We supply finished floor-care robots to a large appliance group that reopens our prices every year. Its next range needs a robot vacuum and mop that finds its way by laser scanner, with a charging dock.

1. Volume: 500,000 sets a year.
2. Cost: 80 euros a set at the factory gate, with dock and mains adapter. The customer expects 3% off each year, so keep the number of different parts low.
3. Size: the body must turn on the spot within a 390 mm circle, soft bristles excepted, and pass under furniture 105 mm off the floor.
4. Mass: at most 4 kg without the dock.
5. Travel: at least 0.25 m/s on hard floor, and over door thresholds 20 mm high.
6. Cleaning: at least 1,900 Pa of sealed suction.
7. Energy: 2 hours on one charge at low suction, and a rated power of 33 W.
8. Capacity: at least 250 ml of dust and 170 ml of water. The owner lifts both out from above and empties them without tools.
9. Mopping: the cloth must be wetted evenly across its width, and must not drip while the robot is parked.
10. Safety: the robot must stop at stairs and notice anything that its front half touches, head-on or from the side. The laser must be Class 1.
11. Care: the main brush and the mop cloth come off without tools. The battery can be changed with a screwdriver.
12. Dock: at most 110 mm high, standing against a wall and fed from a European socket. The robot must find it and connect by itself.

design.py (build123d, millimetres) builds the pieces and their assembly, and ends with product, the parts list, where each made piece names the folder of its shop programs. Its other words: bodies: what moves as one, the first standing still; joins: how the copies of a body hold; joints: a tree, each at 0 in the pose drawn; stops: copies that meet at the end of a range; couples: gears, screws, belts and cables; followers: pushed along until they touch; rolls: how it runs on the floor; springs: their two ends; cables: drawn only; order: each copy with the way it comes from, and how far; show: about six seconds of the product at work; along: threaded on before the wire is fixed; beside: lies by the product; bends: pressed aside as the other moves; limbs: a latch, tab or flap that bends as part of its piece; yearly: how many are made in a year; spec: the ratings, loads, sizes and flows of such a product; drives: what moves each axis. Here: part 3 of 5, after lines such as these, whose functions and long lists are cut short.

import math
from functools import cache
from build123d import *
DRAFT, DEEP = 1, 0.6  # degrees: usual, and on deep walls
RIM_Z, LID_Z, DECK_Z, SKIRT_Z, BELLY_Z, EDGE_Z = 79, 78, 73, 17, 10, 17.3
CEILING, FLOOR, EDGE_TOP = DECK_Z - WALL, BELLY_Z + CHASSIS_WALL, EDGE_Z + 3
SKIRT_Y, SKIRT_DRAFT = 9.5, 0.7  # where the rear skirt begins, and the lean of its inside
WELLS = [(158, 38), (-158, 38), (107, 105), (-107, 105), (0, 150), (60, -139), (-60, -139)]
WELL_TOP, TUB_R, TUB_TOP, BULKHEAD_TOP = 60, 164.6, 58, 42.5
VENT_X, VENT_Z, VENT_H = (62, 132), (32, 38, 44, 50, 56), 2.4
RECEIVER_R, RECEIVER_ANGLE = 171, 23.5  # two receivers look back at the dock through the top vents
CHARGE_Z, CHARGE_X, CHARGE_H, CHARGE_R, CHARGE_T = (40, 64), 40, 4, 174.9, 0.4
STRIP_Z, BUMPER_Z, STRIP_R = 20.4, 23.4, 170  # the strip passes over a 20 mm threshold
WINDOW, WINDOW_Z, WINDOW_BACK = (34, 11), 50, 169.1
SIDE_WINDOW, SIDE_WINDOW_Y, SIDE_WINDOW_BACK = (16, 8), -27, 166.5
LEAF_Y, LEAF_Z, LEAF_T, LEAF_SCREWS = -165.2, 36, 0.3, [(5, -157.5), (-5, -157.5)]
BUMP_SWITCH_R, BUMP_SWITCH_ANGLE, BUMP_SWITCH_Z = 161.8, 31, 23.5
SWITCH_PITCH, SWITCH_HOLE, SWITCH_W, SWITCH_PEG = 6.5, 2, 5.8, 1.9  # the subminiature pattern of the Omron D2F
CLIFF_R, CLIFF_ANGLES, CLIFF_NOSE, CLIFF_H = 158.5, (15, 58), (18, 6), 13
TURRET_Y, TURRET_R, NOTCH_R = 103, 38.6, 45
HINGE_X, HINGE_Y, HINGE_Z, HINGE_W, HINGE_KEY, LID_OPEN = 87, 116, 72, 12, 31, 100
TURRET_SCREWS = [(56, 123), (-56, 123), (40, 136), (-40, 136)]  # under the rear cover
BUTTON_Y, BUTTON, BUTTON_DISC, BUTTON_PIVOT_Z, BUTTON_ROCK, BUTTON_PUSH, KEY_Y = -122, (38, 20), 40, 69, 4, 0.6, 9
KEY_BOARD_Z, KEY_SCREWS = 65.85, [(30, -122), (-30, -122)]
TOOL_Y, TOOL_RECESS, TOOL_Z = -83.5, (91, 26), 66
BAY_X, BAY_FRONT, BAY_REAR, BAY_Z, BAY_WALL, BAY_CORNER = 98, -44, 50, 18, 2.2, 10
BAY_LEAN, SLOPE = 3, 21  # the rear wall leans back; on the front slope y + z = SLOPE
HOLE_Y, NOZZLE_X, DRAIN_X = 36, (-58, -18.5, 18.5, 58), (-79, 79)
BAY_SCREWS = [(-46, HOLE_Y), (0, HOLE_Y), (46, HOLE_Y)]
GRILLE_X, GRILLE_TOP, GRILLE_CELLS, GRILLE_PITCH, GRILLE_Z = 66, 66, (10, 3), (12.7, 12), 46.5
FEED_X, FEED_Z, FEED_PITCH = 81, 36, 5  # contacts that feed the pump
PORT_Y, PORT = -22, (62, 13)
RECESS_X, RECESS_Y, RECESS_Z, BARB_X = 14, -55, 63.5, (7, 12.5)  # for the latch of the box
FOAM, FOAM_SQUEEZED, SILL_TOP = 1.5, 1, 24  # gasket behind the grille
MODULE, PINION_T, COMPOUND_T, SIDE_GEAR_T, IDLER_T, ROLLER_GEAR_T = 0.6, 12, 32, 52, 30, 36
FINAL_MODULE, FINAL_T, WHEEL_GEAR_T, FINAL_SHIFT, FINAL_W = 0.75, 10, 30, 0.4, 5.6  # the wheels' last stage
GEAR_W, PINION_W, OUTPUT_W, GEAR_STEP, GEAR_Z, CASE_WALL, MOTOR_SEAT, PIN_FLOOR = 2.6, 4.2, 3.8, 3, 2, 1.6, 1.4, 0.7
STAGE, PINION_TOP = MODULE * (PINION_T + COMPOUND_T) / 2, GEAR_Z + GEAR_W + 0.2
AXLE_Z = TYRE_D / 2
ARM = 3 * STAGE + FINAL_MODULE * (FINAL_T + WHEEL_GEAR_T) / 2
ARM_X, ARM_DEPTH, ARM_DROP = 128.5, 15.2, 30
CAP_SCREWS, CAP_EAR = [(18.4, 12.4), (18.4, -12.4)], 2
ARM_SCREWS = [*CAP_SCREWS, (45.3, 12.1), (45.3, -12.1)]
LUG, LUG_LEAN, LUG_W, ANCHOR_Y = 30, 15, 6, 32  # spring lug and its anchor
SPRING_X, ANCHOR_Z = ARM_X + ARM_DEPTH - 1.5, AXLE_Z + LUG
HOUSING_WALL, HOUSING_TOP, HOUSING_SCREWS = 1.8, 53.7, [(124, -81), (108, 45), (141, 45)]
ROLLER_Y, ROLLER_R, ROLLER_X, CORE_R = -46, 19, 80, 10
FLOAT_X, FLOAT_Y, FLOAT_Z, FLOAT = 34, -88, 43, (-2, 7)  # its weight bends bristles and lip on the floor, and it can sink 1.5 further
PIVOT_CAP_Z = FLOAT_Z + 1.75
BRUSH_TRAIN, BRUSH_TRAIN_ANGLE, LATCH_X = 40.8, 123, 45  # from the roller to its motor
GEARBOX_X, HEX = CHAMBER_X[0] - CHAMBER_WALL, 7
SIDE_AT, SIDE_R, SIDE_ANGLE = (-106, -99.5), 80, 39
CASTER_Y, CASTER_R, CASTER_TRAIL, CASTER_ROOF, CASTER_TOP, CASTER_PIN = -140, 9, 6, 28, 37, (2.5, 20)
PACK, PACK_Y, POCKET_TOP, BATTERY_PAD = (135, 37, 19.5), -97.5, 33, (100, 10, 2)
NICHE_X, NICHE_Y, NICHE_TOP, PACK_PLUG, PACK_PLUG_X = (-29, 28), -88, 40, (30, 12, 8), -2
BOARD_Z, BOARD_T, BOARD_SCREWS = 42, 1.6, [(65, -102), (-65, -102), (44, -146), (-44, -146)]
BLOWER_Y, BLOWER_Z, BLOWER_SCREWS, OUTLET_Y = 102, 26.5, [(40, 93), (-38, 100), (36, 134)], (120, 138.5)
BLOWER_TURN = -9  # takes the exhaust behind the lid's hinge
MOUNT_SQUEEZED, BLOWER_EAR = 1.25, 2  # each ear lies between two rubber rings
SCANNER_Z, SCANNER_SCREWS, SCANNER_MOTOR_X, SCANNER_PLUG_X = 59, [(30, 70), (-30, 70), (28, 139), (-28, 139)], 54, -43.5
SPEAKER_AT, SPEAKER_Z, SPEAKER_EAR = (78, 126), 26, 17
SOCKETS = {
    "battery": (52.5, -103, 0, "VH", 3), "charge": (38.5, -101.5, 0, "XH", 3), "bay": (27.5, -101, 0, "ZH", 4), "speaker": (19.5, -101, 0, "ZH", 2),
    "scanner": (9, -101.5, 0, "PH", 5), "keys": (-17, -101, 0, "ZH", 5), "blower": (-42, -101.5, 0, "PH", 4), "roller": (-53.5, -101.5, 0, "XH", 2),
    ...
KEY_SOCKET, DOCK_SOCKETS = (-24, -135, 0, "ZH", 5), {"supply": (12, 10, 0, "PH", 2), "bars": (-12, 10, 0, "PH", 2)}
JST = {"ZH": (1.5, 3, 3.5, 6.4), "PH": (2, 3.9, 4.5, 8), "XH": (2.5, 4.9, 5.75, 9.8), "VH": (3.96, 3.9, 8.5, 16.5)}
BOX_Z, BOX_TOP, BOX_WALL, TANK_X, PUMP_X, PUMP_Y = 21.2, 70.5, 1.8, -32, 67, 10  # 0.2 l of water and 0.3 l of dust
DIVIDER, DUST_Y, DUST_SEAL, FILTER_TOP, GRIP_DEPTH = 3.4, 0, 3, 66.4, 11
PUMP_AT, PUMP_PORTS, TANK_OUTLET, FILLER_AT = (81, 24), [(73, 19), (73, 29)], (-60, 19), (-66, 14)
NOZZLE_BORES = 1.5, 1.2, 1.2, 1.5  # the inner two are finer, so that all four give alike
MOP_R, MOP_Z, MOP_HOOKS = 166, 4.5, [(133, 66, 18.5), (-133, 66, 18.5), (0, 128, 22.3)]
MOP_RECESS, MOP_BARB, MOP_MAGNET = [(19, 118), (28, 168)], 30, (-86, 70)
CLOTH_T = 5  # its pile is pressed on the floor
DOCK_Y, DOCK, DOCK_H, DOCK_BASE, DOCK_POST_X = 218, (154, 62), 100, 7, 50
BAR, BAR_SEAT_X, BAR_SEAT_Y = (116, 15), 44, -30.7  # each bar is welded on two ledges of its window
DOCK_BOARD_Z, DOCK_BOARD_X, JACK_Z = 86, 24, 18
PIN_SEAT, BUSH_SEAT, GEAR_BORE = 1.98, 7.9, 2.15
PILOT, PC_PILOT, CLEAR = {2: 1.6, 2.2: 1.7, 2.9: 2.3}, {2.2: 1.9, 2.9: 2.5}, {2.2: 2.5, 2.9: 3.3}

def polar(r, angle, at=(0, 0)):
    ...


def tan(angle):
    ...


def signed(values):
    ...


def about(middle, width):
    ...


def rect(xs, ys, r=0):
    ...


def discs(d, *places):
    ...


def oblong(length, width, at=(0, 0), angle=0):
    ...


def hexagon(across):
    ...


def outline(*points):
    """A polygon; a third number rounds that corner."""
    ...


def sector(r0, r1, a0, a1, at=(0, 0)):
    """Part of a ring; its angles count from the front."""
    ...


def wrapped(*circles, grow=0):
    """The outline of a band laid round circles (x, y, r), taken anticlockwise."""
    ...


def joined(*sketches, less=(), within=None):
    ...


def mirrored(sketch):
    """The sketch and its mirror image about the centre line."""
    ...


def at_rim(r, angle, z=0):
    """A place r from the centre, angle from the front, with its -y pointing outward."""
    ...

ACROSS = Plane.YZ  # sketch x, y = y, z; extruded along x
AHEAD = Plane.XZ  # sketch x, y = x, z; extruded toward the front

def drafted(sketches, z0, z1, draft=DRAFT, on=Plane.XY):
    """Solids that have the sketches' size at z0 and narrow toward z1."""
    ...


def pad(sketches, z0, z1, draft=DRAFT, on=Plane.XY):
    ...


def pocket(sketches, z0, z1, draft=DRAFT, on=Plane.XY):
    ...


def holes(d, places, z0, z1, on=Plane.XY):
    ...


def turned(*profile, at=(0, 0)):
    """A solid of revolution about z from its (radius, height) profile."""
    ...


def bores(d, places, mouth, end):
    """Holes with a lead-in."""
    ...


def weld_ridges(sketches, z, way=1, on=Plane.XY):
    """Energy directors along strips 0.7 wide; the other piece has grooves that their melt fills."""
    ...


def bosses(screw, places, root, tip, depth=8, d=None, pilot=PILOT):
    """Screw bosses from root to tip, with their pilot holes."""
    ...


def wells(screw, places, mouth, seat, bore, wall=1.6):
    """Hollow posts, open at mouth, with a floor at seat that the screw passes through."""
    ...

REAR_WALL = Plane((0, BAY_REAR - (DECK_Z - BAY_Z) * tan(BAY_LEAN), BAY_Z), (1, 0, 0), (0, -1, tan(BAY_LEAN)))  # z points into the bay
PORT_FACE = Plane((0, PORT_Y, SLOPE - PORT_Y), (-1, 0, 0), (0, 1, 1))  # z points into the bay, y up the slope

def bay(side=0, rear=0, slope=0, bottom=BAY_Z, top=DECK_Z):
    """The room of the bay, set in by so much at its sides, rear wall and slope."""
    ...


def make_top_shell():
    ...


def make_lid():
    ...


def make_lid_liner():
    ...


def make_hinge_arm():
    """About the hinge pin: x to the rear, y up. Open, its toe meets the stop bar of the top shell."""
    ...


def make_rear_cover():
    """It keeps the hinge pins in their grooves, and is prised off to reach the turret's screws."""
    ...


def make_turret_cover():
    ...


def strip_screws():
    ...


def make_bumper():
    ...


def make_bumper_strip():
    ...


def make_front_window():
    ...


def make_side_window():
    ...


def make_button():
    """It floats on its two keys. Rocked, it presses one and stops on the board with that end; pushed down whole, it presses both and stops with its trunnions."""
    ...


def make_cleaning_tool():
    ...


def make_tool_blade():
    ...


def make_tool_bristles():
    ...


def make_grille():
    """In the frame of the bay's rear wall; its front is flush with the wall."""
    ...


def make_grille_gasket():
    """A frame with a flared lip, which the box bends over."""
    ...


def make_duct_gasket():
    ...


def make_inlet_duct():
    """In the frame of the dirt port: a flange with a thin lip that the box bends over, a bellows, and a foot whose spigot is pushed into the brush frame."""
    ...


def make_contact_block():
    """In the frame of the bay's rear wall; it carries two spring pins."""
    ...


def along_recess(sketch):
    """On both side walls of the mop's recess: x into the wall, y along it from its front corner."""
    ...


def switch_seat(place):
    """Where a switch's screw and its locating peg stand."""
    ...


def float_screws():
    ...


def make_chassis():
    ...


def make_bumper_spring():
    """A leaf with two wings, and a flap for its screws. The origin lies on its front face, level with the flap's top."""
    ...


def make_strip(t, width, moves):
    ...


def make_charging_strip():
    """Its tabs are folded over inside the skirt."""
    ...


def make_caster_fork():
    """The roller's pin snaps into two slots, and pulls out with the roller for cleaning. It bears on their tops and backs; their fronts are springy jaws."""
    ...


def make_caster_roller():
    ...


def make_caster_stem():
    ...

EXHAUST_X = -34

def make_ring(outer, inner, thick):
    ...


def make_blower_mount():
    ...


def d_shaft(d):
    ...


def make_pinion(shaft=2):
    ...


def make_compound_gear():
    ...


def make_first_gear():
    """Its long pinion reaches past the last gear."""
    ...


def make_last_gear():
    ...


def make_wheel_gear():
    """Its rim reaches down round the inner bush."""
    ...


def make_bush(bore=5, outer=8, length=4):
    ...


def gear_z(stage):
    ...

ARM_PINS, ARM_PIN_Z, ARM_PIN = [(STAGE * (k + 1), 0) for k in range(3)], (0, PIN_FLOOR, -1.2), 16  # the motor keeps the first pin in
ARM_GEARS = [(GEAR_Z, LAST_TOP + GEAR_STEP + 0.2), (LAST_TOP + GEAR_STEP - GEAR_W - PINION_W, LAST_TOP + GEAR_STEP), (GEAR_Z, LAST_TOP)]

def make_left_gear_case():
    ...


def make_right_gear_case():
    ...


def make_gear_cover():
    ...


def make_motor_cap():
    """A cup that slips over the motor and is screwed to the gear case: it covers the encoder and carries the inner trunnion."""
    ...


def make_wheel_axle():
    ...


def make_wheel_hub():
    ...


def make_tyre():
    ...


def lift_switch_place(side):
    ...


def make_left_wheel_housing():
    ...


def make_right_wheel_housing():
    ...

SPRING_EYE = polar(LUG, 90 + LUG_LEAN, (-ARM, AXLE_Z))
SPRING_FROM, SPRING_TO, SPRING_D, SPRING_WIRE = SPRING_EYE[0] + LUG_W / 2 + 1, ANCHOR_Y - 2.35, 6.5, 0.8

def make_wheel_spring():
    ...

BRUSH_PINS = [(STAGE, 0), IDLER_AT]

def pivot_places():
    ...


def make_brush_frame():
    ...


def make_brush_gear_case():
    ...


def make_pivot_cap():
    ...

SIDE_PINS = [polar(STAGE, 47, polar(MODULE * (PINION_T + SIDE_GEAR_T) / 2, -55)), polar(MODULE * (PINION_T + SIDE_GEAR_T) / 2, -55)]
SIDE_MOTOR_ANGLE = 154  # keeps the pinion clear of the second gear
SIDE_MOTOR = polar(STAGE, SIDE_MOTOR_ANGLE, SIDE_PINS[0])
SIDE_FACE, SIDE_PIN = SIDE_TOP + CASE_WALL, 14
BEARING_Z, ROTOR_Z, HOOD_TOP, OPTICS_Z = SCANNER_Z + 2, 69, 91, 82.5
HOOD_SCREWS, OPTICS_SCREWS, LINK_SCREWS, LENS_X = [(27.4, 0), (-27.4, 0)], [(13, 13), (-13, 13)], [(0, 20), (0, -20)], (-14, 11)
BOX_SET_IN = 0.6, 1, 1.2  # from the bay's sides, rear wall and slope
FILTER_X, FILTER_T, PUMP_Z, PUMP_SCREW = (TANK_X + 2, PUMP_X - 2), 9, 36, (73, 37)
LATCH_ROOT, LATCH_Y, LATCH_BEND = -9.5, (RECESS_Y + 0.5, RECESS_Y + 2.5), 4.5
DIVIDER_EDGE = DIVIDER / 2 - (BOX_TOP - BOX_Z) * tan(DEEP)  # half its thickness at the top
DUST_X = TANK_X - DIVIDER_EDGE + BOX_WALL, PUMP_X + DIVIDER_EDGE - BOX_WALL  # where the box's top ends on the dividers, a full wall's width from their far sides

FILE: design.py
INLET_X, FLAP, FLAP_ROOT, FLAP_OPEN = 28.6, ((-30, 30), (-6.6, 12), 0.5), 8.5, 60


def before_rear_wall(gap, z):
    """The y that lies so far in front of the inside of the box's rear wall, at a height."""
    return BAY_REAR - (DECK_Z - z) * tan(BAY_LEAN) - BOX_SET_IN[1] - BOX_WALL - gap


def dust_opening(inset):
    """The opening that the dust lid plugs."""
    return (TANK_X + DIVIDER_EDGE + inset, PUMP_X - DIVIDER_EDGE - inset), (DUST_Y + inset, before_rear_wall(inset, BOX_TOP - DUST_SEAL / 2))


def box_body(inset=0, top=BOX_TOP):
    return bay(*[v + inset for v in BOX_SET_IN], BOX_Z + inset, top)


def manifold_plan(grow=0):
    return rect((-64 - grow, 77 + grow), (15 - grow, 40 + grow), 3 + grow)


def channels(grow=0):
    """From the tank to the pump, and from the pump to the middle of the row of four nozzles."""
    run = lambda a, b: wrapped((*a, 1 + grow), (*b, 1 + grow))
    corner = 0, PUMP_PORTS[1][1]
    return joined(run(TANK_OUTLET, PUMP_PORTS[0]), run(PUMP_PORTS[1], corner), run(corner, (0, HOLE_Y)), run((NOZZLE_X[0], HOLE_Y), (NOZZLE_X[-1], HOLE_Y)))


def manifold_welds():
    return weld_ridges(joined(channels(2.2), less=[channels(1.5)]), BOX_Z)


def box_welds():
    """On the middle of the outer wall, but for the dust lid's share of it, and of the dividers."""
    low, high, (near, far) = box_rim().bounding_box().min, box_rim().bounding_box().max, about(BOX_WALL / 2, 0.7)
    plan = lambda inset: rect((low.X + inset, high.X - inset), (low.Y + inset, high.Y - inset), BAY_CORNER - BOX_SET_IN[0] - inset)
    ring = joined(plan(near), less=[plan(far), rect((DUST_X[0] - near, DUST_X[1] + near), (DUST_Y, 60))])
    dividers = [rect((DUST_X[0] - far, DUST_X[0] - near), (-60, 60)), rect((DUST_X[1] + near, DUST_X[1] + far), (DUST_Y, 60)),
                rect((DUST_X[1] + near, 100), about(PUMP_Y, 0.7))]
    return weld_ridges(joined(ring, *dividers, within=plan(near)), BOX_TOP)


def make_box():
    floor = BOX_Z + BOX_WALL
    with BuildPart() as tub:
        add(box_body())
        add(box_body(BOX_WALL), mode=Mode.SUBTRACT)
        # the dust room reaches round the front of the pump's room, whose side wall runs on to the end of the dust lid's seal
        pump_room = joined(rect(about(PUMP_X, DIVIDER), (DUST_Y - 2.2, 55)), rect((PUMP_X, 100), about(PUMP_Y, DIVIDER)))
        walls = drafted([rect(about(TANK_X, DIVIDER), (-50, 55)), pump_room], BOX_Z, BOX_TOP, DEEP)
        guides = drafted([rect(about(x, 5), about(before_rear_wall(FILTER_T + 1.2, floor), 2)) for x in FILTER_X], BOX_Z, BOX_TOP - 12, DEEP)
        add([solid & box_body(0.8) for solid in walls])
        add([solid & drafted(rect((TANK_X, PUMP_X), (0, 50)), floor, BOX_TOP, 0)[0] for solid in guides])
        # two wedges bear on the bay's front wall, and press the box against the grille's gasket
        wedge = outline((BAY_FRONT + 0.1, BOX_TOP), (BAY_FRONT + 1, BOX_TOP - 4.2), (BAY_FRONT + 1.4, BOX_TOP))
        for x in signed([50]):
            pad(wedge, x - 5, x + 5, 0, ACROSS)
        pad(joined(manifold_plan(1.3), less=[manifold_plan(0.1)]), BOX_Z, BOX_Z - 0.8, 0)
        add(box_welds())
        add(manifold_welds(), mode=Mode.SUBTRACT)
        pad(discs(3.3, TANK_OUTLET, *PUMP_PORTS), floor, floor + 5, 0)
        pocket(discs(1.4, TANK_OUTLET, *PUMP_PORTS), floor + 5, BOX_Z, -DEEP)
        bosses(2.2, [PUMP_SCREW], floor - 0.5, PUMP_Z, 12)
        pocket(rect((-INLET_X, INLET_X), about(PORT_Y + 1.4, PORT[1] * 0.7 - 1.2), 2), 56, 30)
        rear = REAR_WALL.offset(BOX_SET_IN[1])
        pocket(rect((FILTER_X[0] + 5, FILTER_X[1] - 5), about(GRILLE_Z - BAY_Z, 34), 2), -1, BOX_WALL + 0.5, BAY_LEAN + DRAFT, rear)
        holes(PIN_SEAT, [(FEED_X + x, FEED_Z - BAY_Z) for x in signed([FEED_PITCH / 2])], -1, BOX_WALL + 0.5, rear)
    return tub.part


def box_rim(inset=0):
    face = box_body(inset).faces().sort_by(Axis.Z)[-1]
    return face.moved(Pos(0, 0, -BOX_TOP))


def grip(length, width, at):
    """Two hollows for finger and thumb, side by side, with a web between them."""
    low = BOX_TOP + 2 - GRIP_DEPTH
    pad(oblong(length, width, at), BOX_TOP, low - 1.6)
    pocket(joined(oblong(length - 3.2, width - 3.2, at), less=[rect(about(at[0], 2.2), about(at[1], width))]), BOX_TOP + 2, low)


def make_box_top():
    """It closes the tank and the pump's room, and carries the grip and the latch."""
    top, low, front = BOX_TOP + 2, RECESS_Z + 0.8, BAY_FRONT + 0.2
    scoop = lambda grow: rect(about(FILLER_AT[0], 16 + 2 * grow), (FILLER_AT[1] - 35 - grow, FILLER_AT[1] - 12 + grow), 5 + grow)
    # latch: a beam along the recess; its barb catches under the deck with a 45 degree flank, and lets go at a pull on the grip
    latch = joined(rect((-RECESS_X + 1, BARB_X[1]), LATCH_Y), rect((-RECESS_X + 1, LATCH_ROOT), (LATCH_Y[0], front)))
    barb = outline((LATCH_Y[0] + 0.4, BOX_TOP + 1.9), (RECESS_Y - 1, BOX_TOP), (LATCH_Y[0] + 0.4, BOX_TOP - 4.5))
    with BuildPart() as cover:
        pad(joined(box_rim(), rect((-RECESS_X + 1, RECESS_X - 1), (-46.7, -40)), latch, less=[rect(DUST_X, (DUST_Y, 60))]), BOX_TOP, top, 0)
        for xs, y in (((-100, TANK_X - DIVIDER_EDGE - 0.15), -38), ((PUMP_X + DIVIDER_EDGE + 0.15, 100), PUMP_Y + DIVIDER_EDGE + 0.15)):
            room = lambda inset: joined(box_rim(BOX_WALL + 0.1 + inset), within=rect((xs[0] + inset, xs[1] - inset), (y + inset, 60)))
            pad(joined(room(0), less=[room(1.2)]), BOX_TOP, BOX_TOP - 1.5, 0)
        add(box_welds(), mode=Mode.SUBTRACT)
        pad(rect(dust_opening(0.15)[0], (DUST_Y - 1.6, DUST_Y)), BOX_TOP, BOX_TOP - 4)
        grip(52, 24, (0, -18))
        pad(latch, BOX_TOP, low, DEEP)
        pad(barb, BARB_X[0], BARB_X[1] - 0.3, 0, ACROSS)
        # filler, with a scoop under the plug's tab
        pad(scoop(1.6), BOX_TOP, top - 7.6)
        pocket(scoop(0), top, top - 6)
        holes(14, [FILLER_AT], BOX_TOP, top)
        pocket(filler_flange(0.4).moved(Pos(*FILLER_AT)), top, top - 1, 0)
    return cover.part


DUST_SKIRT = 0.7 * DUST_SEAL  # what is left of the seal's width


def make_dust_lid():
    """A plug for the dust room; two fingers keep the filter against the rear wall."""
    with BuildPart() as lid:
        pad(rect((DUST_X[0] + 0.2, DUST_X[1] - 0.2), (DUST_Y + 0.2, BAY_REAR - BOX_SET_IN[1] - 0.2), 0.5), BOX_TOP, BOX_TOP + 2, 0)
        pad(joined(rect(*dust_opening(DUST_SKIRT), 1), less=[rect(*dust_opening(DUST_SKIRT + 1.4))]), BOX_TOP, BOX_TOP - DUST_SEAL, 0)
        low = FILTER_TOP - 4
        pad([rect(about(x, 6), about(before_rear_wall(FILTER_T + 0.9, low), 1.8)) for x in (FILTER_X[0] + 8, FILTER_X[1] - 8)], BOX_TOP, low)
        grip(46, 22, (sum(FILTER_X) / 2, 19))
    return lid.part


def make_dust_seal():
    with BuildPart() as seal:
        pad(joined(rect(*dust_opening(DUST_SKIRT - DUST_SEAL), 1), less=[rect(*dust_opening(DUST_SKIRT), 1)]), 0, DUST_SEAL, 0)
    return seal.part


def filler_flange(grow=0):
    """With a tab to pull it by."""
    return joined(discs(19.2 + 2 * grow), rect((-4.5 - grow, 4.5 + grow), (-21 - grow, 0), 3))


def make_filler_plug():
    with BuildPart() as plug:
        pad(filler_flange(), 1, 2, 0)
        add(turned((0, 1), (7.1, 1), (7.1, -0.2), (7.35, -0.6), (6.6, -3), (5.2, -3), (5.4, 0.4), (0, 0.4)))
        holes(1, [(0, 0)], 0, 2)  # lets air into the tank
    return plug.part


def make_inlet_flap():
    """It lies on the slope inside the box, glued above its root: suction lifts it, and at rest it keeps the dirt in."""
    with BuildPart() as flap:
        pad(rect(*FLAP[:2], 1), 0, FLAP[2], 0)
    return flap.part


def make_manifold():
    """The box's floor closes its two channels."""
    nozzles = [(x, HOLE_Y) for x in NOZZLE_X]
    with BuildPart() as manifold:
        pad(manifold_plan(), BOX_Z, BAY_Z)
        pad(discs(4.6, *nozzles), BAY_Z, BELLY_Z + 0.6, 2)
        pocket(channels(), BOX_Z, BOX_Z - 1.5, 0)
        add(manifold_welds())
        pocket([discs(d, at) for d, at in zip(NOZZLE_BORES, nozzles)], BOX_Z - 1.5, BELLY_Z + 0.6, DEEP)
    return manifold.part


STUD = [(0, -4.5), (0.85, -4.5), (1, -4.3), (1, 0), (2, 0), (2, 0.5), (1.8, 0.7), (0, 0.7)]


def make_contact_stud():
    with BuildPart() as stud:
        add(turned(*STUD))
    return stud.part


def make_hose():
    return make_ring(5, 3, 12)


# ---------------------------------------------------------------- mop


# Hook tapes hold the cloth along its whole front edge and behind it: size and places
MOP_TAPES, FRONT_TAPE = ((50, 25), [(-75, 88), (75, 88), (-124, 57.5), (124, 57.5)]), ((180, 8), [(0, 28.5)])


def mop_front(inset=0):
    return outline((-180, 44 + inset), (-104 + inset, 44 + inset), (-92 + inset, 24 + inset), (92 - inset, 24 + inset), (104 - inset, 44 + inset),
                   (180, 44 + inset), (180, 180), (-180, 180))


def mop_plan(inset=0):
    return joined(discs(2 * (MOP_R - inset)), within=mop_front(inset))


def mop_windows():
    return [drafted(rect(about(x, 6.6), (y - 4.4, y + 0.25)), z + 0.1, MOP_Z, -3)[0] for x, y, z in MOP_HOOKS]


def make_mop_plate():
    top, ribs_top = MOP_Z + 2.5, BELLY_Z - 0.8
    with BuildPart() as plate:
        pad(mop_plan(), MOP_Z, ribs_top)
        ribs = [rect(about(x, 1.2), (0, 180)) for x in signed([30, 70, 110])] + [rect((-180, 180), about(y, 1.2)) for y in (52, 118)]
        pocket(joined(mop_plan(1.6), less=[*ribs, discs(11, *[(x, HOLE_Y) for x in NOZZLE_X])]), ribs_top, top, 0)
        pocket(discs(8.4, *[(x, HOLE_Y) for x in NOZZLE_X]), ribs_top, MOP_Z, 20)
        pad(discs(8, MOP_MAGNET), top, ribs_top)
        bores(5.1, [MOP_MAGNET], ribs_top, top)
        # three hooks slide over ledges of the chassis
        for x, y, z in MOP_HOOKS:
            pad(rect(about(x, 6), (y - 4, y + 5)), top, z + 2.3, DEEP)
        add(mop_windows(), mode=Mode.SUBTRACT)
        # two arms lock square in the notches of its recess, until their ends are pinched together
        pocket(along_recess(rect((-6, 2), (9, 60))), ribs_top, MOP_Z, -DRAFT)
        pad(along_recess(rect((-2.6, -0.1), (3, 55))), MOP_Z, SKIRT_Z - 0.6, DEEP)
        pad(along_recess(rect((-5, -0.1), (3, 8))), top, SKIRT_Z - 0.6, DEEP)
        barb = outline((-2.4, MOP_BARB - 8), (-0.3, MOP_BARB - 8), (0.8, MOP_BARB - 1.5), (0.8, MOP_BARB), (-2.4, MOP_BARB))
        pad(along_recess(barb), MOP_Z, MOP_HOOKS[2][2] - 2.8, DEEP)
    return plate.part


def make_mop_cloth():
    with BuildPart() as cloth:
        pad(joined(discs(2 * MOP_R + 4), within=mop_front()), 0, CLOTH_T, 0)
    return cloth.part


# ---------------------------------------------------------------- dock, about its middle

DOCK_POSTS, DOCK_CAP_Z, DOCK_POST_TOP = [(DOCK_POST_X, 0), (-DOCK_POST_X, 0)], DOCK_H - 2.4, 88
DOCK_SCREWS, DOCK_FEET = [(DOCK_BOARD_X, 6), (-DOCK_BOARD_X, 6)], [(x, y) for x in signed([52]) for y in (-31, 19)]
DOCK_STRIP_T, DOCK_STRIP_W, DOCK_STRIP_X = 0.5, 10, 53
DOCK_STRIP_Y = CHARGE_R + CHARGE_T - DOCK_Y
BAR_Y = DOCK_STRIP_Y + DOCK_STRIP_T + 1
DOCK_STRIP_MOVES = [DOCK_STRIP_X - 3 * DOCK_STRIP_T, (90, 2 * DOCK_STRIP_T), 2.8 - 3 * DOCK_STRIP_T, (90, DOCK_STRIP_T), 3]


def dock_wall(inset=0):
    return drafted(oblong(DOCK[0] - 2 * inset, DOCK[1] - 2 * inset), DOCK_CAP_Z, DOCK_BASE, -DEEP)[0]


def bar_seats(width, middle=0):
    """Strips along the middle of a bar's two long walls."""
    return [rect(about(0, 2 * BAR_SEAT_X + width - 2), about(middle + z, width)) for z in signed([BAR[1] / 2 - 0.85])]


def make_dock_shell():
    with BuildPart() as shell:
        add(dock_wall())
        add(dock_wall(2.2), mode=Mode.SUBTRACT)
        for z in CHARGE_Z:
            window = rect(about(0, BAR[0] + 0.2), about(z, BAR[1] + 0.2), 5.1)
            pocket(window, 40, -BAR_SEAT_Y, 0, AHEAD)
            pocket(joined(window, less=bar_seats(2, z)), 40, 20, 0, AHEAD)
            add(weld_ridges(bar_seats(0.7, z), -BAR_SEAT_Y, 1, AHEAD))
        holes(8.2, [(0, JACK_Z)], 70, 85, ACROSS)
    return shell.part


def make_dock_base():
    plan = lambda inset: rect(about(0, DOCK[0] + 3 - 2 * inset), (-DOCK[1] / 2 - 12 + inset, DOCK[1] / 2 + 1.5 - inset), DOCK[1] / 2 + 1 - inset)
    with BuildPart() as base:
        pad(plan(0), 1, DOCK_BASE)
        fillet(base.edges().group_by(Axis.Z)[-1], 1)
        pocket(plan(2), 1, DOCK_BASE - 2.2)
        pad([oblong(DOCK[0] - 2.8, DOCK[1] - 2.8)], DOCK_BASE, DOCK_BASE + 2, 0)
        pocket([oblong(DOCK[0] - 5.6, DOCK[1] - 5.6)], DOCK_BASE + 2, DOCK_BASE, 0)
        pad(joined(discs(10.4, *DOCK_FEET), less=[discs(6.8, *DOCK_FEET)]), DOCK_BASE - 2.2, 2, 0)
        wells(2.9, DOCK_POSTS, DOCK_BASE - 2.2, DOCK_POST_TOP - 1.8, 7, 1.8)
    return base.part


def light_box():
    """Walls that keep the three beams apart: the middle one leaves by a slit, and the outer ones are shaded from the centre line."""
    return joined(*mirrored(joined(rect((3.2, 4.6), (-26, -5)), rect((0.7, 9.5), (-27, -25.6)))), rect((-4.6, 4.6), (-5.8, -4.4)))


def make_dock_top():
    with BuildPart() as top:
        pad(oblong(*DOCK), DOCK_CAP_Z, DOCK_H, 0)
        fillet(top.edges().group_by(Axis.Z)[-1], 0.8)
        pad(joined(oblong(DOCK[0] - 4.6, DOCK[1] - 4.6), less=[oblong(DOCK[0] - 7.4, DOCK[1] - 7.4)]), DOCK_CAP_Z, DOCK_CAP_Z - 2, 0)
        bosses(2.9, DOCK_POSTS, DOCK_CAP_Z, DOCK_POST_TOP, 10, 5.8)
        bosses(2.2, DOCK_SCREWS, DOCK_CAP_Z, DOCK_BOARD_Z + BOARD_T, 10)
        pad(light_box(), DOCK_CAP_Z, DOCK_BOARD_Z + BOARD_T + 0.3, DEEP)
        holes(4.04, [(0, 2)], DOCK_CAP_Z, DOCK_H)
    return top.part


def make_dock_lamp():
    with BuildPart() as pipe:
        add(turned((0, 0), (1.7, 0), (1.85, 6.6), (3, 6.6), (3, 7.6), (2, 7.6), (2, 9.6), (1.7, 10), (0, 10)))
    return pipe.part


def bar_notches():
    return drafted(rect(about(0, 2 * BAR_SEAT_X + 0.4), about(0, BAR[1] + 2)), BAR_Y - BAR_SEAT_Y, -20, -DRAFT)[0]


def make_dock_bar():
    """z = 0 is its face; it reaches back through the shell."""
    depth = -DOCK[1] / 2 + 2.2 - BAR_Y
    with BuildPart() as bar:
        pad(rect(about(0, BAR[0]), about(0, BAR[1]), 5), -depth - 4, 0, DEEP)
        fillet(bar.edges().group_by(Axis.Z)[-1], 0.8)
        pocket(rect(about(0, BAR[0] - 3.2), about(0, BAR[1] - 3.2), 3.4), -depth - 4, -1.8, DEEP)
        add(bar_notches(), mode=Mode.SUBTRACT)
        add(weld_ridges(bar_seats(0.7), BAR_Y - BAR_SEAT_Y), mode=Mode.SUBTRACT)
        pad([rect(about(x, 2), about(0, DOCK_STRIP_W)) for x in signed([DOCK_STRIP_X - 3.2])], 0, BAR_Y - DOCK_STRIP_Y - DOCK_STRIP_T)
        pocket([rect(about(x, 1.4), about(0, DOCK_STRIP_W + 0.2)) for x in signed([DOCK_STRIP_X - 0.6])], 0, -1.8, 0)
    return bar.part


def make_dock_strip():
    """A springy bridge over the bar's two ribs; its tabs are folded over inside."""
    return make_strip(DOCK_STRIP_T, DOCK_STRIP_W, DOCK_STRIP_MOVES)


# ---------------------------------------------------------------- bare boards

MAIN_BOARD = [(s * x, y, r) for s in (1, -1) for x, y, r in [(70, -97, 2), (70, -131, 2), (52, -131, 2), (52, -151, 2)][::s]]
KEY_BOARD = [(34, -103, 2), (34, -140, 2), (-34, -140, 2), (-34, -103, 2)]
DOCK_BOARD = [(30, 15, 2), (30, -22, 2), (-30, -22, 2), (-30, 15, 2)]


def make_board(corners, screws, hole):
    with BuildPart() as board:
        pad(outline(*corners[::-1]), 0, BOARD_T, 0)
        holes(hole, screws, 0, BOARD_T)
    return board.part


def make_main_board():
    x, y, _, series, ways = SOCKETS["battery"]
    with BuildPart() as board:
        add(make_board(MAIN_BOARD, BOARD_SCREWS, 3.2))
        holes(1.7, [(x + JST[series][0] * (k - 1), y) for k in range(ways)], 0, BOARD_T)
    return board.part


def make_key_board():
    return make_board(KEY_BOARD, KEY_SCREWS, 2.7)


def make_dock_board():
    return make_board(DOCK_BOARD, DOCK_SCREWS, 2.7)


# ---------------------------------------------------------------- standard parts

MACHINE_HEADS, TAPPING_HEADS = {2: (4, 1.6), 2.5: (5, 2.1)}, {2: (3.8, 1.66), 2.2: (4.2, 1.83), 2.9: (5.5, 2.41)}


@cache
def make_screw(d, length, tapping=True):
    """Pan head with a cross recess; the thread-forming ones are pointed."""
    head, high = (TAPPING_HEADS if tapping else MACHINE_HEADS)[d]
    tip, point = (0.1 * d, 0.8 * d) if tapping else (0.38 * d, 0.12 * d)
    with BuildPart() as screw:
        add(turned((0, -length), (tip, -length), (d / 2, point - length), (d / 2, 0), (head / 2, 0), (head / 2, 0.55 * high), (0.32 * head, high), (0, high)))
        pocket(joined(rect(about(0, d), about(0, d / 4)), rect(about(0, d / 4), about(0, d))), high, 0.46 * high, 0)
    return screw.part


@cache
def make_pin(d, length):
    with BuildPart() as pin:
        pad(discs(d), 0, length, 0)
        chamfer(pin.edges().filter_by(GeomType.CIRCLE), d / 10)
    return pin.part


def make_magnet():
    with BuildPart() as magnet:
        pad(discs(5), 0, 2, 0)
        chamfer(magnet.edges().filter_by(GeomType.CIRCLE), 0.15)
    return magnet.part


def make_e_clip():
    with BuildPart() as clip:
        pad(joined(discs(7), less=[discs(3.2), outline((0, 1.4), (0, -1.4), (4, -1.4), (4, 1.4))]), 0, 0.6, 0)
    return clip.part


def make_foot():
    with BuildPart() as foot:
        add(turned((0, 0), (0, -2), (4.2, -2), (5, 0)))
    return foot.part


def make_jack():
    """Panel socket for a 5.5 x 2.1 barrel plug."""
    with BuildPart() as jack:
        add(turned((0, -13), (3.25, -13), (3.25, -8), (4, -8), (4, 0), (5, 0), (5, 2), (2.85, 2), (2.85, -9), (1, -9), (1, 1), (0, 1)))
    return jack.part


def make_jack_nut():
    with BuildPart() as nut:
        pad(joined(hexagon(13), less=[discs(8)]), 0, 4, 0)
    return nut.part

# ---------------------------------------------------------------- bought units

# Motors: diameter, length, boss, pitch and size of the tapped holes, shaft
RF500, RS385, RF300 = (32, 19.5, 6.2, 17, 2.5, 2), (27.7, 38, 10, 16, 2.5, 2.3), (24.4, 12.3, 6.2, 16, 2, 2)
TAPPED = 3.2


def motor_can(d, length, boss, pitch, screw, shaft):
    add(turned((0, -length), (d / 2, -length, 0.4), (d / 2, 0, 1), (boss / 2, 0), (boss / 2, 1.5), (0, 1.5)))
    holes(0.7 * d + 0.6, [(0, 0)], 2 - length, -3.8)
    holes(shaft + 0.06, [(0, 0)], -length, 2)
    holes(screw, [(0, y) for y in signed([pitch / 2])], 0, -TAPPED)


def make_motor(size):
    d, length = size[:2]
    with BuildPart() as motor:
        motor_can(*size)
        pad([rect(about(x, 0.5), (-1, 1)) for x in signed([0.3 * d])], -length, -length - 2, 0)
    return motor.part


def make_wheel_motor():
    """With the Hall sensor's board on its tail."""
    length = RF500[1]
    with BuildPart() as motor:
        motor_can(*RF500)
        pad(joined(discs(28), less=[discs(4)]), -length, -length - 1.2, 0)
        pad([rect((-11.5, -8), (-4, 4)), rect((7, 10), (-2, 2))], -length - 1.2, -length - 3.8, 0)
    return motor.part


def make_rotor(size, tip=PINION_TOP, flat=True, magnet=False):
    d, length, shaft = size[0], size[1], size[5]
    with BuildPart() as rotor:
        pad(discs(shaft), -length - (3.7 if magnet else 0), GEAR_Z + 0.1, 0)
        pad(d_shaft(shaft) if flat else discs(shaft), GEAR_Z + 0.1, tip, 0)
        chamfer(rotor.edges().group_by(Axis.Z)[-1], 0.2)
        pad(discs(0.7 * d), 2.1 - length, -3.9, 0)
        if magnet:
            pad(discs(12), -length - 1.7, -length - 3.5, 0)
    return rotor.part


BLOWER_H, VOLUTE = 18, (2.5, 3.5)


def make_blower():
    """About its shaft, standing on its inlet."""
    outlet = [y - BLOWER_Y for y in OUTLET_Y]
    ears = [tuple(Vector(x, y - BLOWER_Y).rotate(Axis.Z, -BLOWER_TURN))[:2] for x, y in BLOWER_SCREWS]
    mouth = lambda inset: rect((outlet[0] + inset, outlet[1] - inset), (inset, BLOWER_H - inset), 2 - inset)
    with BuildPart() as blower:
        pad(discs(2 * (outlet[1] - VOLUTE[1]), VOLUTE), 0, BLOWER_H, 0)
        pad(mouth(0), 0, EXHAUST_X - 8, 0, ACROSS)
        pad([wrapped((x, y, 6), (x * 0.7, y * 0.7, 6.5)) for x, y in ears], 0, BLOWER_EAR, 0)
        add(turned((0, BLOWER_H), (17, BLOWER_H), (17, BLOWER_H + 7.5, 1), (0, BLOWER_H + 7.5)))
        holes(2 * (outlet[1] - VOLUTE[1] - 1.5), [VOLUTE], 1.5, BLOWER_H - 1.5)
        pocket(mouth(1.5), 0, EXHAUST_X - 8, 0, ACROSS)
        holes(22, [(0, 0)], 0, 1.5)
        holes(3.06, [(0, 0)], 2, BLOWER_H + 6.6)
        holes(26.6, [(0, 0)], BLOWER_H, BLOWER_H + 5.6)
        holes(6.4, ears, 0, BLOWER_EAR)
    return blower.part


def make_impeller():
    """Its vanes curve backward, and run out to the rim."""
    vane = joined(sector(19, 20, -24, 80, (-12, 0)), within=joined(discs(52), less=[discs(20)]))
    with BuildPart() as impeller:
        pad([vane.rotate(Axis.Z, 40 * k) for k in range(9)], 2.5, 14.5, 0)
        pad(discs(52), 14.5, 15.8, 0)
        pad(discs(3), 15.8, BLOWER_H + 6.4, 0)
        pad(discs(26), BLOWER_H + 0.1, BLOWER_H + 5.5, 0)
    return impeller.part


def make_pump():
    """About its shaft, standing on the underside of its head."""
    ports = [(x - PUMP_AT[0], y - PUMP_AT[1]) for x, y in PUMP_PORTS]
    ear = PUMP_SCREW[0] - PUMP_AT[0], PUMP_SCREW[1] - PUMP_AT[1]
    with BuildPart() as pump:
        pad(discs(24), 0, 11, 0)
        pad(joined(discs(20), within=rect((-7.6, 7.6), (-10, 10))), 11, 30, 0)
        pad(wrapped((*ear, 3), (ear[0] / 2, ear[1] / 2, 4)), 0, 2, 0)
        pad(discs(3.3, *ports), 0, -5, 0)
        holes(21.4, [(0, 0)], 2, 8)
        holes(1.6, ports, -5, 2)
        holes(2.06, [(0, 0)], 8, 28)
        holes(12.6, [(0, 0)], 13, 26)
        holes(CLEAR[2.2], [ear], 0, 2)
    return pump.part


def make_pump_rotor():
    with BuildPart() as rotor:
        pad(joined(discs(11), discs(6, *[polar(5.4, 120 * k - 90) for k in range(3)])), 2.1, 7.9, 0)
        pad(discs(2), 7.9, 27.8, 0)
        pad(discs(12), 13.1, 25.9, 0)
    return rotor.part


def make_filter():
    """In the frame of the bay's rear wall."""
    back, ys = BOX_SET_IN[1] + BOX_WALL, (BOX_Z + BOX_WALL - BAY_Z + 0.05, FILTER_TOP - BAY_Z)
    frame = lambda inset: rect((FILTER_X[0] + inset, FILTER_X[1] - inset), (ys[0] + inset, ys[1] - inset), 1)
    with BuildPart() as hepa:
        pad(joined(frame(0), less=[frame(4)]), back, back + FILTER_T, 0)
        pad([rect(about(sum(FILTER_X) / 2 + 4 * k, 1.6), (ys[0] + 3, ys[1] - 3)) for k in range(-11, 12)], back + 1, back + FILTER_T - 1, 0)
    return hepa.part


def make_strainer():
    with BuildPart() as strainer:
        pad(discs(9), 0, 9, 0)
        holes(3.22, [(0, 0)], 0, 8)
        pocket([rect((-5, 5), (-0.7, 0.7)).rotate(Axis.Z, a) for a in (0, 90)], 5.2, 8, 0)
    return strainer.part


def make_battery():
    """Four 18650 cells, two by two, and their protection board in a sleeve."""
    length, wide, high = PACK
    with BuildPart() as pack:
        pad(joined(discs(high, *[(y, high / 2) for y in signed([(wide - high) / 2])]), rect((-9, 9), (1, high))), -length / 2, length / 2, 0, ACROSS)
    return pack.part


def make_switch():
    """A subminiature switch on its side; the lever is toward -y."""
    with BuildPart() as switch:
        pad(rect((-6.4, 6.4), (-5, 2)), 0, SWITCH_W, 0)
        pad([rect(about(x, 0.9), (1.5, 4)) for x in (-5.08, 0, 5.08)], *about(SWITCH_W / 2, 0.6), 0)
        holes(SWITCH_HOLE, switch_seat(Pos()), 0, SWITCH_W)
    return switch.part


LEVER_AT, LEVER_SWING = (-5.6, -5.45), 18


def make_switch_lever():
    with BuildPart() as lever:
        pad(wrapped((*LEVER_AT, 0.4), (*polar(13, -LEVER_SWING, LEVER_AT), 0.2)), 0.9, SWITCH_W - 0.9, 0)
    return lever.part


def make_key_switch():
    with BuildPart() as switch:
        pad(rect((-3, 3), (-3, 3)), 0, 3, 0)
    return switch.part


def make_key_dome():
    with BuildPart() as dome:
        add(turned((0, 3), (2.4, 3), (1.5, 4.2), (1.5, 5), (0, 5)))
    return dome.part


def make_cliff_sensor():
    """It looks down through its nose, with a divider between lamp and receiver."""
    with BuildPart() as sensor:
        pad(rect((-10.5, 10.5), (-3.5, 3), 0.8), 0, CLIFF_H, 0)
        pad(oblong(CLIFF_NOSE[0] - 0.2, CLIFF_NOSE[1] - 0.2), 0, EDGE_Z - EDGE_TOP, 0)
        holes(4, [(x, 0) for x in signed([4.5])], EDGE_Z - EDGE_TOP, -1.5)
    return sensor.part


def make_infrared_sensor(length, eyes):
    """z = 0 lies on its window."""
    with BuildPart() as sensor:
        pad(rect(about(0, length), (-3.5, 3.5), 1), 0, 5, 0)
        holes(4, [(x, 0) for x in eyes], 0, 1)
    return sensor.part


def make_spring_pin():
    """In the frame of the bay's rear wall."""
    with BuildPart() as pin:
        add(turned((0, -7), (0.6, -7), (0.6, -4.3), (1, -4), (1, -0.8), (1.5, -0.8), (1.5, -0.2), (0.6, -0.2), (0.6, 0.1), (0.4, 0.3), (0, 0.3)))
    return pin.part


def make_speaker():
    with BuildPart() as speaker:
        add(turned((0, 1.2), (4, 1.2), (12, 0), (14, 0), (14, 2.5), (8, 4), (8, 7), (0, 7)))
        pad([wrapped((x, 0, 2.8), (x * 0.82, 0, 2.8)) for x in signed([SPEAKER_EAR])], 0, 1.5, 0)
        holes(CLEAR[2.2], [(x, 0) for x in signed([SPEAKER_EAR])], 0, 1.5)
    return speaker.part


OPTICS_SEAT = ROTOR_Z + 6


def make_range_finder():
    """Laser, lens and line sensor in one mount, about the scanner's axis."""
    with BuildPart() as optics:
        pad(rect((-20, 20), (-17, 17), 2), OPTICS_SEAT, OPTICS_SEAT + 1.6, 0)
        pad(rect((-19, 17), (-16, 7), 1), OPTICS_SEAT + 1.6, OPTICS_Z + 5, 0)
        pad(discs(7.4, *[(x, OPTICS_Z) for x in LENS_X]), 16, 26, 0, AHEAD)
        holes(5, [(x, OPTICS_Z) for x in LENS_X], 26, 24, AHEAD)
        holes(CLEAR[2.2], OPTICS_SCREWS, OPTICS_SEAT, OPTICS_SEAT + 1.6)
    return optics.part


LINK_Z = SCANNER_Z - 3.2 - BOARD_T


def make_link_stator():
    """The fixed coil and the light receiver on their board, whose tongue carries the scanner's socket."""
    with BuildPart() as link:
        pad(joined(rect((-9, 9), (-24, 24), 2), rect((SCANNER_PLUG_X - 4, 0), (-7, 7), 2)), LINK_Z, LINK_Z + BOARD_T, 0)
        pad(joined(discs(12), less=[discs(5)]), LINK_Z + BOARD_T, ROTOR_Z - 1, 0)
        holes(CLEAR[2.2], LINK_SCREWS, LINK_Z, LINK_Z + BOARD_T)
    return link.part


def make_link_rotor():
    with BuildPart() as coil:
        pad(joined(discs(16.58), less=[discs(13)]), BEARING_Z + 1, ROTOR_Z - 1, 0)
    return coil.part


def make_light_barrier():
    """It hangs under the scanner's rotor, astride the slotted ring."""
    with BuildPart() as barrier:
        pad(rect((-2, 2), (24.4, 29.9)), ROTOR_Z, 63.5, 0)
        pocket(rect((-3, 3), (26, 28.5)), 66.3, 63.5, 0)
    return barrier.part


def make_mop_tape(length, width):
    with BuildPart() as tape:
        pad(rect(about(0, length), about(0, width), 2), 0, 0.5, 0)
    return tape.part


def make_hall_sensor():
    """On a small board; z = 0 lies on the wall that it senses through."""
    with BuildPart() as sensor:
        pad(rect((-4, 4), (-3, 3), 0.5), 0, 2.5, 0)
    return sensor.part


@cache
def make_plug(series, ways):
    """A keyed wire plug in its board socket."""
    pitch, ends, wide, high = JST[series]
    length = (ways - 1) * pitch + ends
    with BuildPart() as plug:
        pad(rect(about(0, length), about(0, wide)), 0, high - 2, 0)
        pad(rect(about(0, length - 1), about(0, wide - 1)), high - 2, high, 0)
        pocket(rect(about(0, length - 3), (-wide / 2, 0.5 - wide / 2)), 2, high - 2, 0)
    return plug.part


def make_battery_plug():
    """The two latched halves of a wire-to-wire plug."""
    length, wide, high = PACK_PLUG
    with BuildPart() as plug:
        pad(rect((-length / 2, 3), about(0, wide), 0.5), 0, high, 0)
        pad(rect((3, length / 2), about(0, wide - 1.6), 0.5), 0, high - 2.2, 0)
        pad(rect((3, 11), (-2, 2)), high - 1.4, high, 0)
    return plug.part


def make_barrel_plug():
    """5.5 x 2.1; z = 0 is the jack's face."""
    with BuildPart() as plug:
        add(turned((1.05, -9.5), (2.75, -9.5), (2.75, 0), (4.2, 0), (4.2, 10, 1), (2.4, 12), (2, 17), (0, 17), (0, 0), (1.05, 0)))
    return plug.part


ADAPTER, ADAPTER_AT = (62, 44, 28), (375, 250)


def make_adapter():
    """With the pins of a CEE 7/16 plug."""
    with BuildPart() as adapter:
        pad(rect(about(0, ADAPTER[0]), about(0, ADAPTER[1])), 0, ADAPTER[2], 0)
        fillet(adapter.edges(), 4)
        pad(outline(*[(s * y, ADAPTER[2] / 2 + s * z) for s in (1, -1) for y, z in [(11, -6.8), (17.6, 0), (11, 6.8)]]), ADAPTER[0] / 2, ADAPTER[0] / 2 + 18, 0, ACROSS)
        pad(discs(4, *[(y, ADAPTER[2] / 2) for y in signed([9.5])]), ADAPTER[0] / 2, ADAPTER[0] / 2 + 37, 0, ACROSS)
    return adapter.part


# ---------------------------------------------------------------- places

SIDES = {"left": 1, "right": -1}
FLIP = Rot(180, 0, 0)


def arm_place(side):
    return Plane((side * ARM_X, -ARM, AXLE_Z), (0, 1, 0), (side, 0, 0)).location


def train(origin, spots, counts, heights, turn=0, flip=Pos()):
    """The places of a train's gears, from the output back to the motor, each turned so that its teeth mesh."""
    angles = [turn]
    for a, b, (driven, driver) in zip(spots, spots[1:], counts):
        way = math.degrees(math.atan2(b[1] - a[1], b[0] - a[0]))
        angles.append(way + 180 + 180 / driver + (way - angles[-1]) * driven / driver)
    return [origin * Pos(*spot, z) * Rot(0, 0, angle) * (flip if k else Pos()) for k, (spot, z, angle) in enumerate(zip(spots, heights, angles))]


STEP_DOWN = COMPOUND_T, PINION_T
WHEEL_COUNTS = [(WHEEL_GEAR_T, FINAL_T), STEP_DOWN, STEP_DOWN, STEP_DOWN]
ROLLER_COUNTS = [(ROLLER_GEAR_T, IDLER_T), (IDLER_T, PINION_T), STEP_DOWN]
SIDE_COUNTS = [(SIDE_GEAR_T, PINION_T), STEP_DOWN, STEP_DOWN]

ARMS = [arm_place(side) for side in SIDES.values()]
BRUSH_BOX = Plane((GEARBOX_X, *polar(BRUSH_TRAIN, BRUSH_TRAIN_ANGLE, (ROLLER_Y, ROLLER_R))), (0, *polar(-1, BRUSH_TRAIN_ANGLE)), (-1, 0, 0)).location
ROLLER = BRUSH_BOX * Pos(BRUSH_TRAIN, 0, GEARBOX_X) * Rot(0, 0, 60)
SIDE, SCANNER, DOCKED = Pos(*SIDE_AT), Pos(0, TURRET_Y), Pos(0, DOCK_Y)
WHEEL_TRAINS = [train(arm, [(ARM, 0), *ARM_PINS[::-1], (0, 0)], WHEEL_COUNTS, [GEAR_Z, ARM_GEARS[2][1], ARM_GEARS[1][1], GEAR_Z, 0]) for arm in ARMS]
ROLLER_TRAIN = train(BRUSH_BOX, [(BRUSH_TRAIN, 0), *BRUSH_PINS[::-1], (0, 0)], ROLLER_COUNTS, [*map(gear_z, (1, 1, 0)), 0])
SIDE_TRAIN = train(SIDE, [(0, 0), *SIDE_PINS[::-1], SIDE_MOTOR], SIDE_COUNTS, [0, SIDE_FACE - gear_z(1), SIDE_FACE - gear_z(0), SIDE_FACE], SIDE_ANGLE, FLIP)
SIDE_DRIVE = SIDE * Pos(*SIDE_MOTOR, SIDE_FACE) * Rot(0, 0, SIDE_MOTOR_ANGLE) * FLIP
SCANNER_DRIVE = SCANNER * Pos(SCANNER_MOTOR_X, 0, SCANNER_Z)
BLOWER, PUMP = Pos(0, BLOWER_Y, BLOWER_Z) * Rot(0, 0, BLOWER_TURN), Pos(*PUMP_AT, PUMP_Z)
EXHAUST = BLOWER * Pos(0, -BLOWER_Y, -BLOWER_Z)
OTHER_SIDE = Pos(0, 0, SWITCH_W) * Rot(0, 180, 0)
BUMP_SWITCHES = [at_rim(BUMP_SWITCH_R, BUMP_SWITCH_ANGLE, BUMP_SWITCH_Z), at_rim(BUMP_SWITCH_R, -BUMP_SWITCH_ANGLE, BUMP_SWITCH_Z) * OTHER_SIDE]
LIFT_SWITCHES = [lift_switch_place(1), lift_switch_place(-1) * OTHER_SIDE]
SWITCH_LEVELS = (BUMP_SWITCHES, BUMP_SWITCH_Z), (LIFT_SWITCHES, HOUSING_TOP)
CLIFF_SENSORS = [at_rim(CLIFF_R, angle, EDGE_TOP) for angle in signed(CLIFF_ANGLES)]
FRONT_SENSOR = Pos(0, -WINDOW_BACK, WINDOW_Z) * Rot(-90, 0, 0)
WALL_SENSOR = Pos(-SIDE_WINDOW_BACK, SIDE_WINDOW_Y, WINDOW_Z) * ACROSS.location
FEEDS = [REAR_WALL.location * Pos(FEED_X + x, FEED_Z - BAY_Z) for x in signed([FEED_PITCH / 2])]
JACK = DOCKED * Pos(DOCK[0] / 2 + (DOCK_CAP_Z - JACK_Z + 5) * tan(DEEP), 0, JACK_Z) * ACROSS.location
FLAP_PLACE = PORT_FACE.location * Pos(0, 0, BOX_SET_IN[2] + BOX_WALL)
BOX_SENSOR, MOP_SENSOR = REAR_WALL.location * Pos(FEED_X, 8, -BAY_WALL - 1.5) * FLIP, Pos(*MOP_MAGNET, FLOOR)
RECEIVERS = [at_rim(RECEIVER_R, 180 - angle, VENT_Z[-1]) * Rot(-90 - SKIRT_DRAFT, 0, 0) for angle in signed([RECEIVER_ANGLE])]

# Every socket with its series and ways: those of the key board and the dock's board hang underneath
PLUGS = {name: (Pos(x, y, BOARD_Z + BOARD_T) * Rot(0, 0, angle), *kind) for name, (x, y, angle, *kind) in SOCKETS.items()}
PLUGS["link"] = SCANNER * Pos(SCANNER_PLUG_X, 0, LINK_Z + BOARD_T) * Rot(0, 0, -90), *SOCKETS["scanner"][3:]
PLUGS["key board"] = Pos(*KEY_SOCKET[:2], KEY_BOARD_Z) * FLIP, *KEY_SOCKET[3:]
PLUGS["front sensor"] = Pos(0, 2.8 - WINDOW_BACK, WINDOW_Z + 3.5), "ZH", 5
PLUGS["wall sensor"] = Pos(2.8 - SIDE_WINDOW_BACK, SIDE_WINDOW_Y, WINDOW_Z + 3.5) * Rot(0, 0, 90), "ZH", 4
PLUGS |= {name: (DOCKED * Pos(x, y, DOCK_BOARD_Z) * FLIP, *kind) for name, (x, y, _, *kind) in DOCK_SOCKETS.items()}


def plugs(*kind):
    return [place * make_plug(*kind) for place, *other in PLUGS.values() if tuple(other) == kind]


def spread(part, spots, z, on=Pos(), turn=Pos()):
    return [on * Pos(*spot, z) * turn * part for spot in spots]


def both(spots):
    return [(side * x, y) for side in SIDES.values() for x, y in spots]


if __name__ == "__main__":
    large, small, motor_screw = make_screw(2.9, 9.5), make_screw(2.2, 6.5), make_screw(2.5, 4, tapping=False)
    pinion, compound, bush, hinge_arm = make_pinion(), make_compound_gear(), make_bush(), make_hinge_arm()
    switch, lever, washer, mount, box_floor = make_switch(), make_switch_lever(), make_ring(6, 2.7, 0.5), make_blower_mount(), BOX_Z + BOX_WALL
    motor_holes = lambda size: [(0, y) for y in signed([size[3] / 2])]
    assembly = Compound(children=[
        Pos() * make_chassis(),  # Chassis-1
        Pos() * make_top_shell(),  # Top shell-1
        Pos() * make_rear_cover(),  # Rear cover-1
        Pos() * make_turret_cover(),  # Turret cover-1
        *spread(large, WELLS, WELL_TOP - 2, turn=FLIP),  # Shell screw
        *spread(small, BAY_SCREWS, FLOOR - 2, turn=FLIP),  # Bay screw
        *spread(small, TURRET_SCREWS, DECK_Z),  # Cover screw
        Pos() * make_lid(),  # Lid-1
        Pos() * make_lid_liner(),  # Lid liner-1
        *[Pos(x, HINGE_Y, HINGE_Z) * ACROSS.location * hinge_arm for x in signed([HINGE_X])],  # Hinge arm
        *[Pos(x - 11, HINGE_Y, HINGE_Z) * ACROSS.location * make_pin(3, 22) for x in signed([HINGE_X])],  # Hinge pin
        Pos(0, BUTTON_Y, BUTTON_PIVOT_Z) * make_button(),  # Button-1
        Pos(0, 0, KEY_BOARD_Z) * make_key_board(),  # Key board-1
        *spread(make_key_switch(), [(0, BUTTON_Y + y) for y in signed([KEY_Y])], KEY_BOARD_Z + BOARD_T),  # Key switch
        *spread(make_key_dome(), [(0, BUTTON_Y + y) for y in signed([KEY_Y])], KEY_BOARD_Z + BOARD_T),  # Key dome
        *spread(washer, KEY_SCREWS, KEY_BOARD_Z - 0.5),  # Key board washer
        *spread(small, KEY_SCREWS, KEY_BOARD_Z - 0.5, turn=FLIP),  # Key board screw
        Pos(0, TOOL_Y, TOOL_Z) * make_cleaning_tool(),  # Cleaning tool-1
        Pos(0, TOOL_Y, TOOL_Z) * make_tool_bristles(),  # Tool bristles-1
        Pos(34.5, TOOL_Y + 3, TOOL_Z + 4.4) * make_tool_blade(),  # Tool blade-1
        REAR_WALL.location * make_grille(),  # Grille-1
        REAR_WALL.location * make_grille_gasket(),  # Grille gasket-1
        REAR_WALL.location * Pos(0, 0, -BAY_WALL - 1.5 - FOAM) * make_duct_gasket(),  # Duct gasket-1
        PORT_FACE.location * make_inlet_duct(),  # Inlet duct-1
        REAR_WALL.location * Pos(FEED_X, 0) * make_contact_block(),  # Contact block-1
        *[place * make_spring_pin() for place in FEEDS],  # Spring pin
        *[Pos(0, CHARGE_R + CHARGE_T, z) * Rot(90, 0, 0) * make_charging_strip() for z in CHARGE_Z],  # Charging strip
        Pos() * make_bumper(),  # Bumper-1
        Pos() * make_bumper_strip(),  # Bumper strip-1
        *spread(small, strip_screws(), STRIP_Z + 1.6, turn=FLIP),  # Strip screw
        Pos() * make_front_window(),  # Front window-1
        Pos() * make_side_window(),  # Side window-1
        FRONT_SENSOR * make_infrared_sensor(28, (-9, 0, 9)),  # Front sensor-1
        WALL_SENSOR * make_infrared_sensor(14, (-3.5, 3.5)),  # Wall sensor-1
        *[place * make_infrared_sensor(8, (0,)) for place in RECEIVERS],  # Dock receiver
        BOX_SENSOR * make_hall_sensor(),  # Box sensor-1
        MOP_SENSOR * make_hall_sensor(),  # Mop sensor-1
        Pos(0, LEAF_Y, LEAF_Z) * make_bumper_spring(),  # Bumper spring-1
        *spread(small, LEAF_SCREWS, LEAF_Z),  # Spring screw
        *[place * switch for place in BUMP_SWITCHES],  # Bumper switch
        *[place * lever for place in BUMP_SWITCHES],  # Bumper switch lever
        *[place * make_cliff_sensor() for place in CLIFF_SENSORS],  # Cliff sensor
        ARMS[0] * make_left_gear_case(),  # Left gear case-1
        ARMS[1] * make_right_gear_case(),  # Right gear case-1
        *[arm * make_gear_cover() for arm in ARMS],  # Gear cover
        *[screw for arm in ARMS for screw in spread(small, ARM_SCREWS, ARM_DEPTH + 1.8, arm)],  # Gear cover screw
        *[arm * make_wheel_motor() for arm in ARMS],  # Wheel motor
        *[gears[4] * make_rotor(RF500, magnet=True) for gears in WHEEL_TRAINS],  # Wheel motor rotor
        *[arm * make_motor_cap() for arm in ARMS],  # Motor cap
        *[screw for arm in ARMS for screw in spread(small, CAP_SCREWS, -CAP_EAR, arm, FLIP)],  # Motor cap screw
        *[screw for arm in ARMS for screw in spread(motor_screw, motor_holes(RF500), MOTOR_SEAT, arm)],  # Wheel motor screw
        *[arm * Pos(*pin, z) * make_pin(2, ARM_PIN) for arm in ARMS for pin, z in zip(ARM_PINS, ARM_PIN_Z)],  # Wheel gear pin
        *[gears[-1] * pinion for gears in (*WHEEL_TRAINS, SIDE_TRAIN)],  # Pinion
        *[gears[3] * make_first_gear() for gears in WHEEL_TRAINS],  # First gear
        *[place * compound for place in (*[gears[2] * FLIP for gears in WHEEL_TRAINS], *SIDE_TRAIN[1:3], ROLLER_TRAIN[2])],  # Compound gear
        *[gears[1] * FLIP * make_last_gear() for gears in WHEEL_TRAINS],  # Last gear
        *[gears[0] * make_wheel_gear() for gears in WHEEL_TRAINS],  # Wheel gear
        *[arm * Pos(ARM, 0) * make_wheel_axle() for arm in ARMS],  # Wheel axle
        *[place * bush for place in (*[arm * Pos(ARM, 0, z) for arm in ARMS for z in (1, ARM_DEPTH)], ROLLER * FLIP * Pos(0, 0, ROLLER_X + 2.5))],  # Bush
        *[arm * Pos(ARM, 0) * make_wheel_hub() for arm in ARMS],  # Wheel hub
        *[arm * Pos(ARM, 0) * make_tyre() for arm in ARMS],  # Tyre
        Pos() * make_left_wheel_housing(),  # Left wheel housing-1
        Pos() * make_right_wheel_housing(),  # Right wheel housing-1
        *spread(large, both(HOUSING_SCREWS), AXLE_Z + 2),  # Housing screw
        *[Pos(x, SPRING_FROM, SPRING_EYE[1]) * Rot(-90, 0, 0) * make_wheel_spring() for x in signed([SPRING_X])],  # Wheel spring
        *spread(washer, both([(SPRING_X, ANCHOR_Y)]), ANCHOR_Z),  # Anchor washer
        *spread(small, both([(SPRING_X, ANCHOR_Y)]), ANCHOR_Z + 0.5),  # Anchor screw
        *[place * switch for place in LIFT_SWITCHES],  # Lift switch
        *[place * lever for place in LIFT_SWITCHES],  # Lift switch lever
        *[Pos(*switch_seat(place)[0], z + SWITCH_W) * make_screw(2, 10) for places, z in SWITCH_LEVELS for place in places],  # Switch screw
        Pos(0, CASTER_Y) * make_caster_fork(),  # Caster fork-1
        Pos(0, CASTER_Y) * make_caster_stem(),  # Caster stem-1
        Pos(0, CASTER_Y, CASTER_ROOF - 0.5) * make_ring(9, 4.3, 0.5),  # Caster washer-1
        Pos(0, CASTER_Y, CASTER_TOP + 0.12) * make_e_clip(),  # Caster clip-1
        Pos(0, CASTER_Y + CASTER_TRAIL, CASTER_R) * ACROSS.location * make_caster_roller(),  # Caster roller-1
        Pos(-CASTER_PIN[1] / 2, CASTER_Y + CASTER_TRAIL, CASTER_R) * ACROSS.location * make_pin(*CASTER_PIN),  # Caster pin-1
        Pos() * make_brush_frame(),  # Brush frame-1
        *[place * make_pin(3, 10) for place in pivot_places()],  # Pivot pin
        *spread(make_pivot_cap(), both([(FLOAT_X + 4.9, FLOAT_Y)]), PIVOT_CAP_Z),  # Pivot cap
        *spread(small, float_screws(), PIVOT_CAP_Z + 1.8),  # Pivot screw
        BRUSH_BOX * make_brush_gear_case(),  # Brush gear case-1
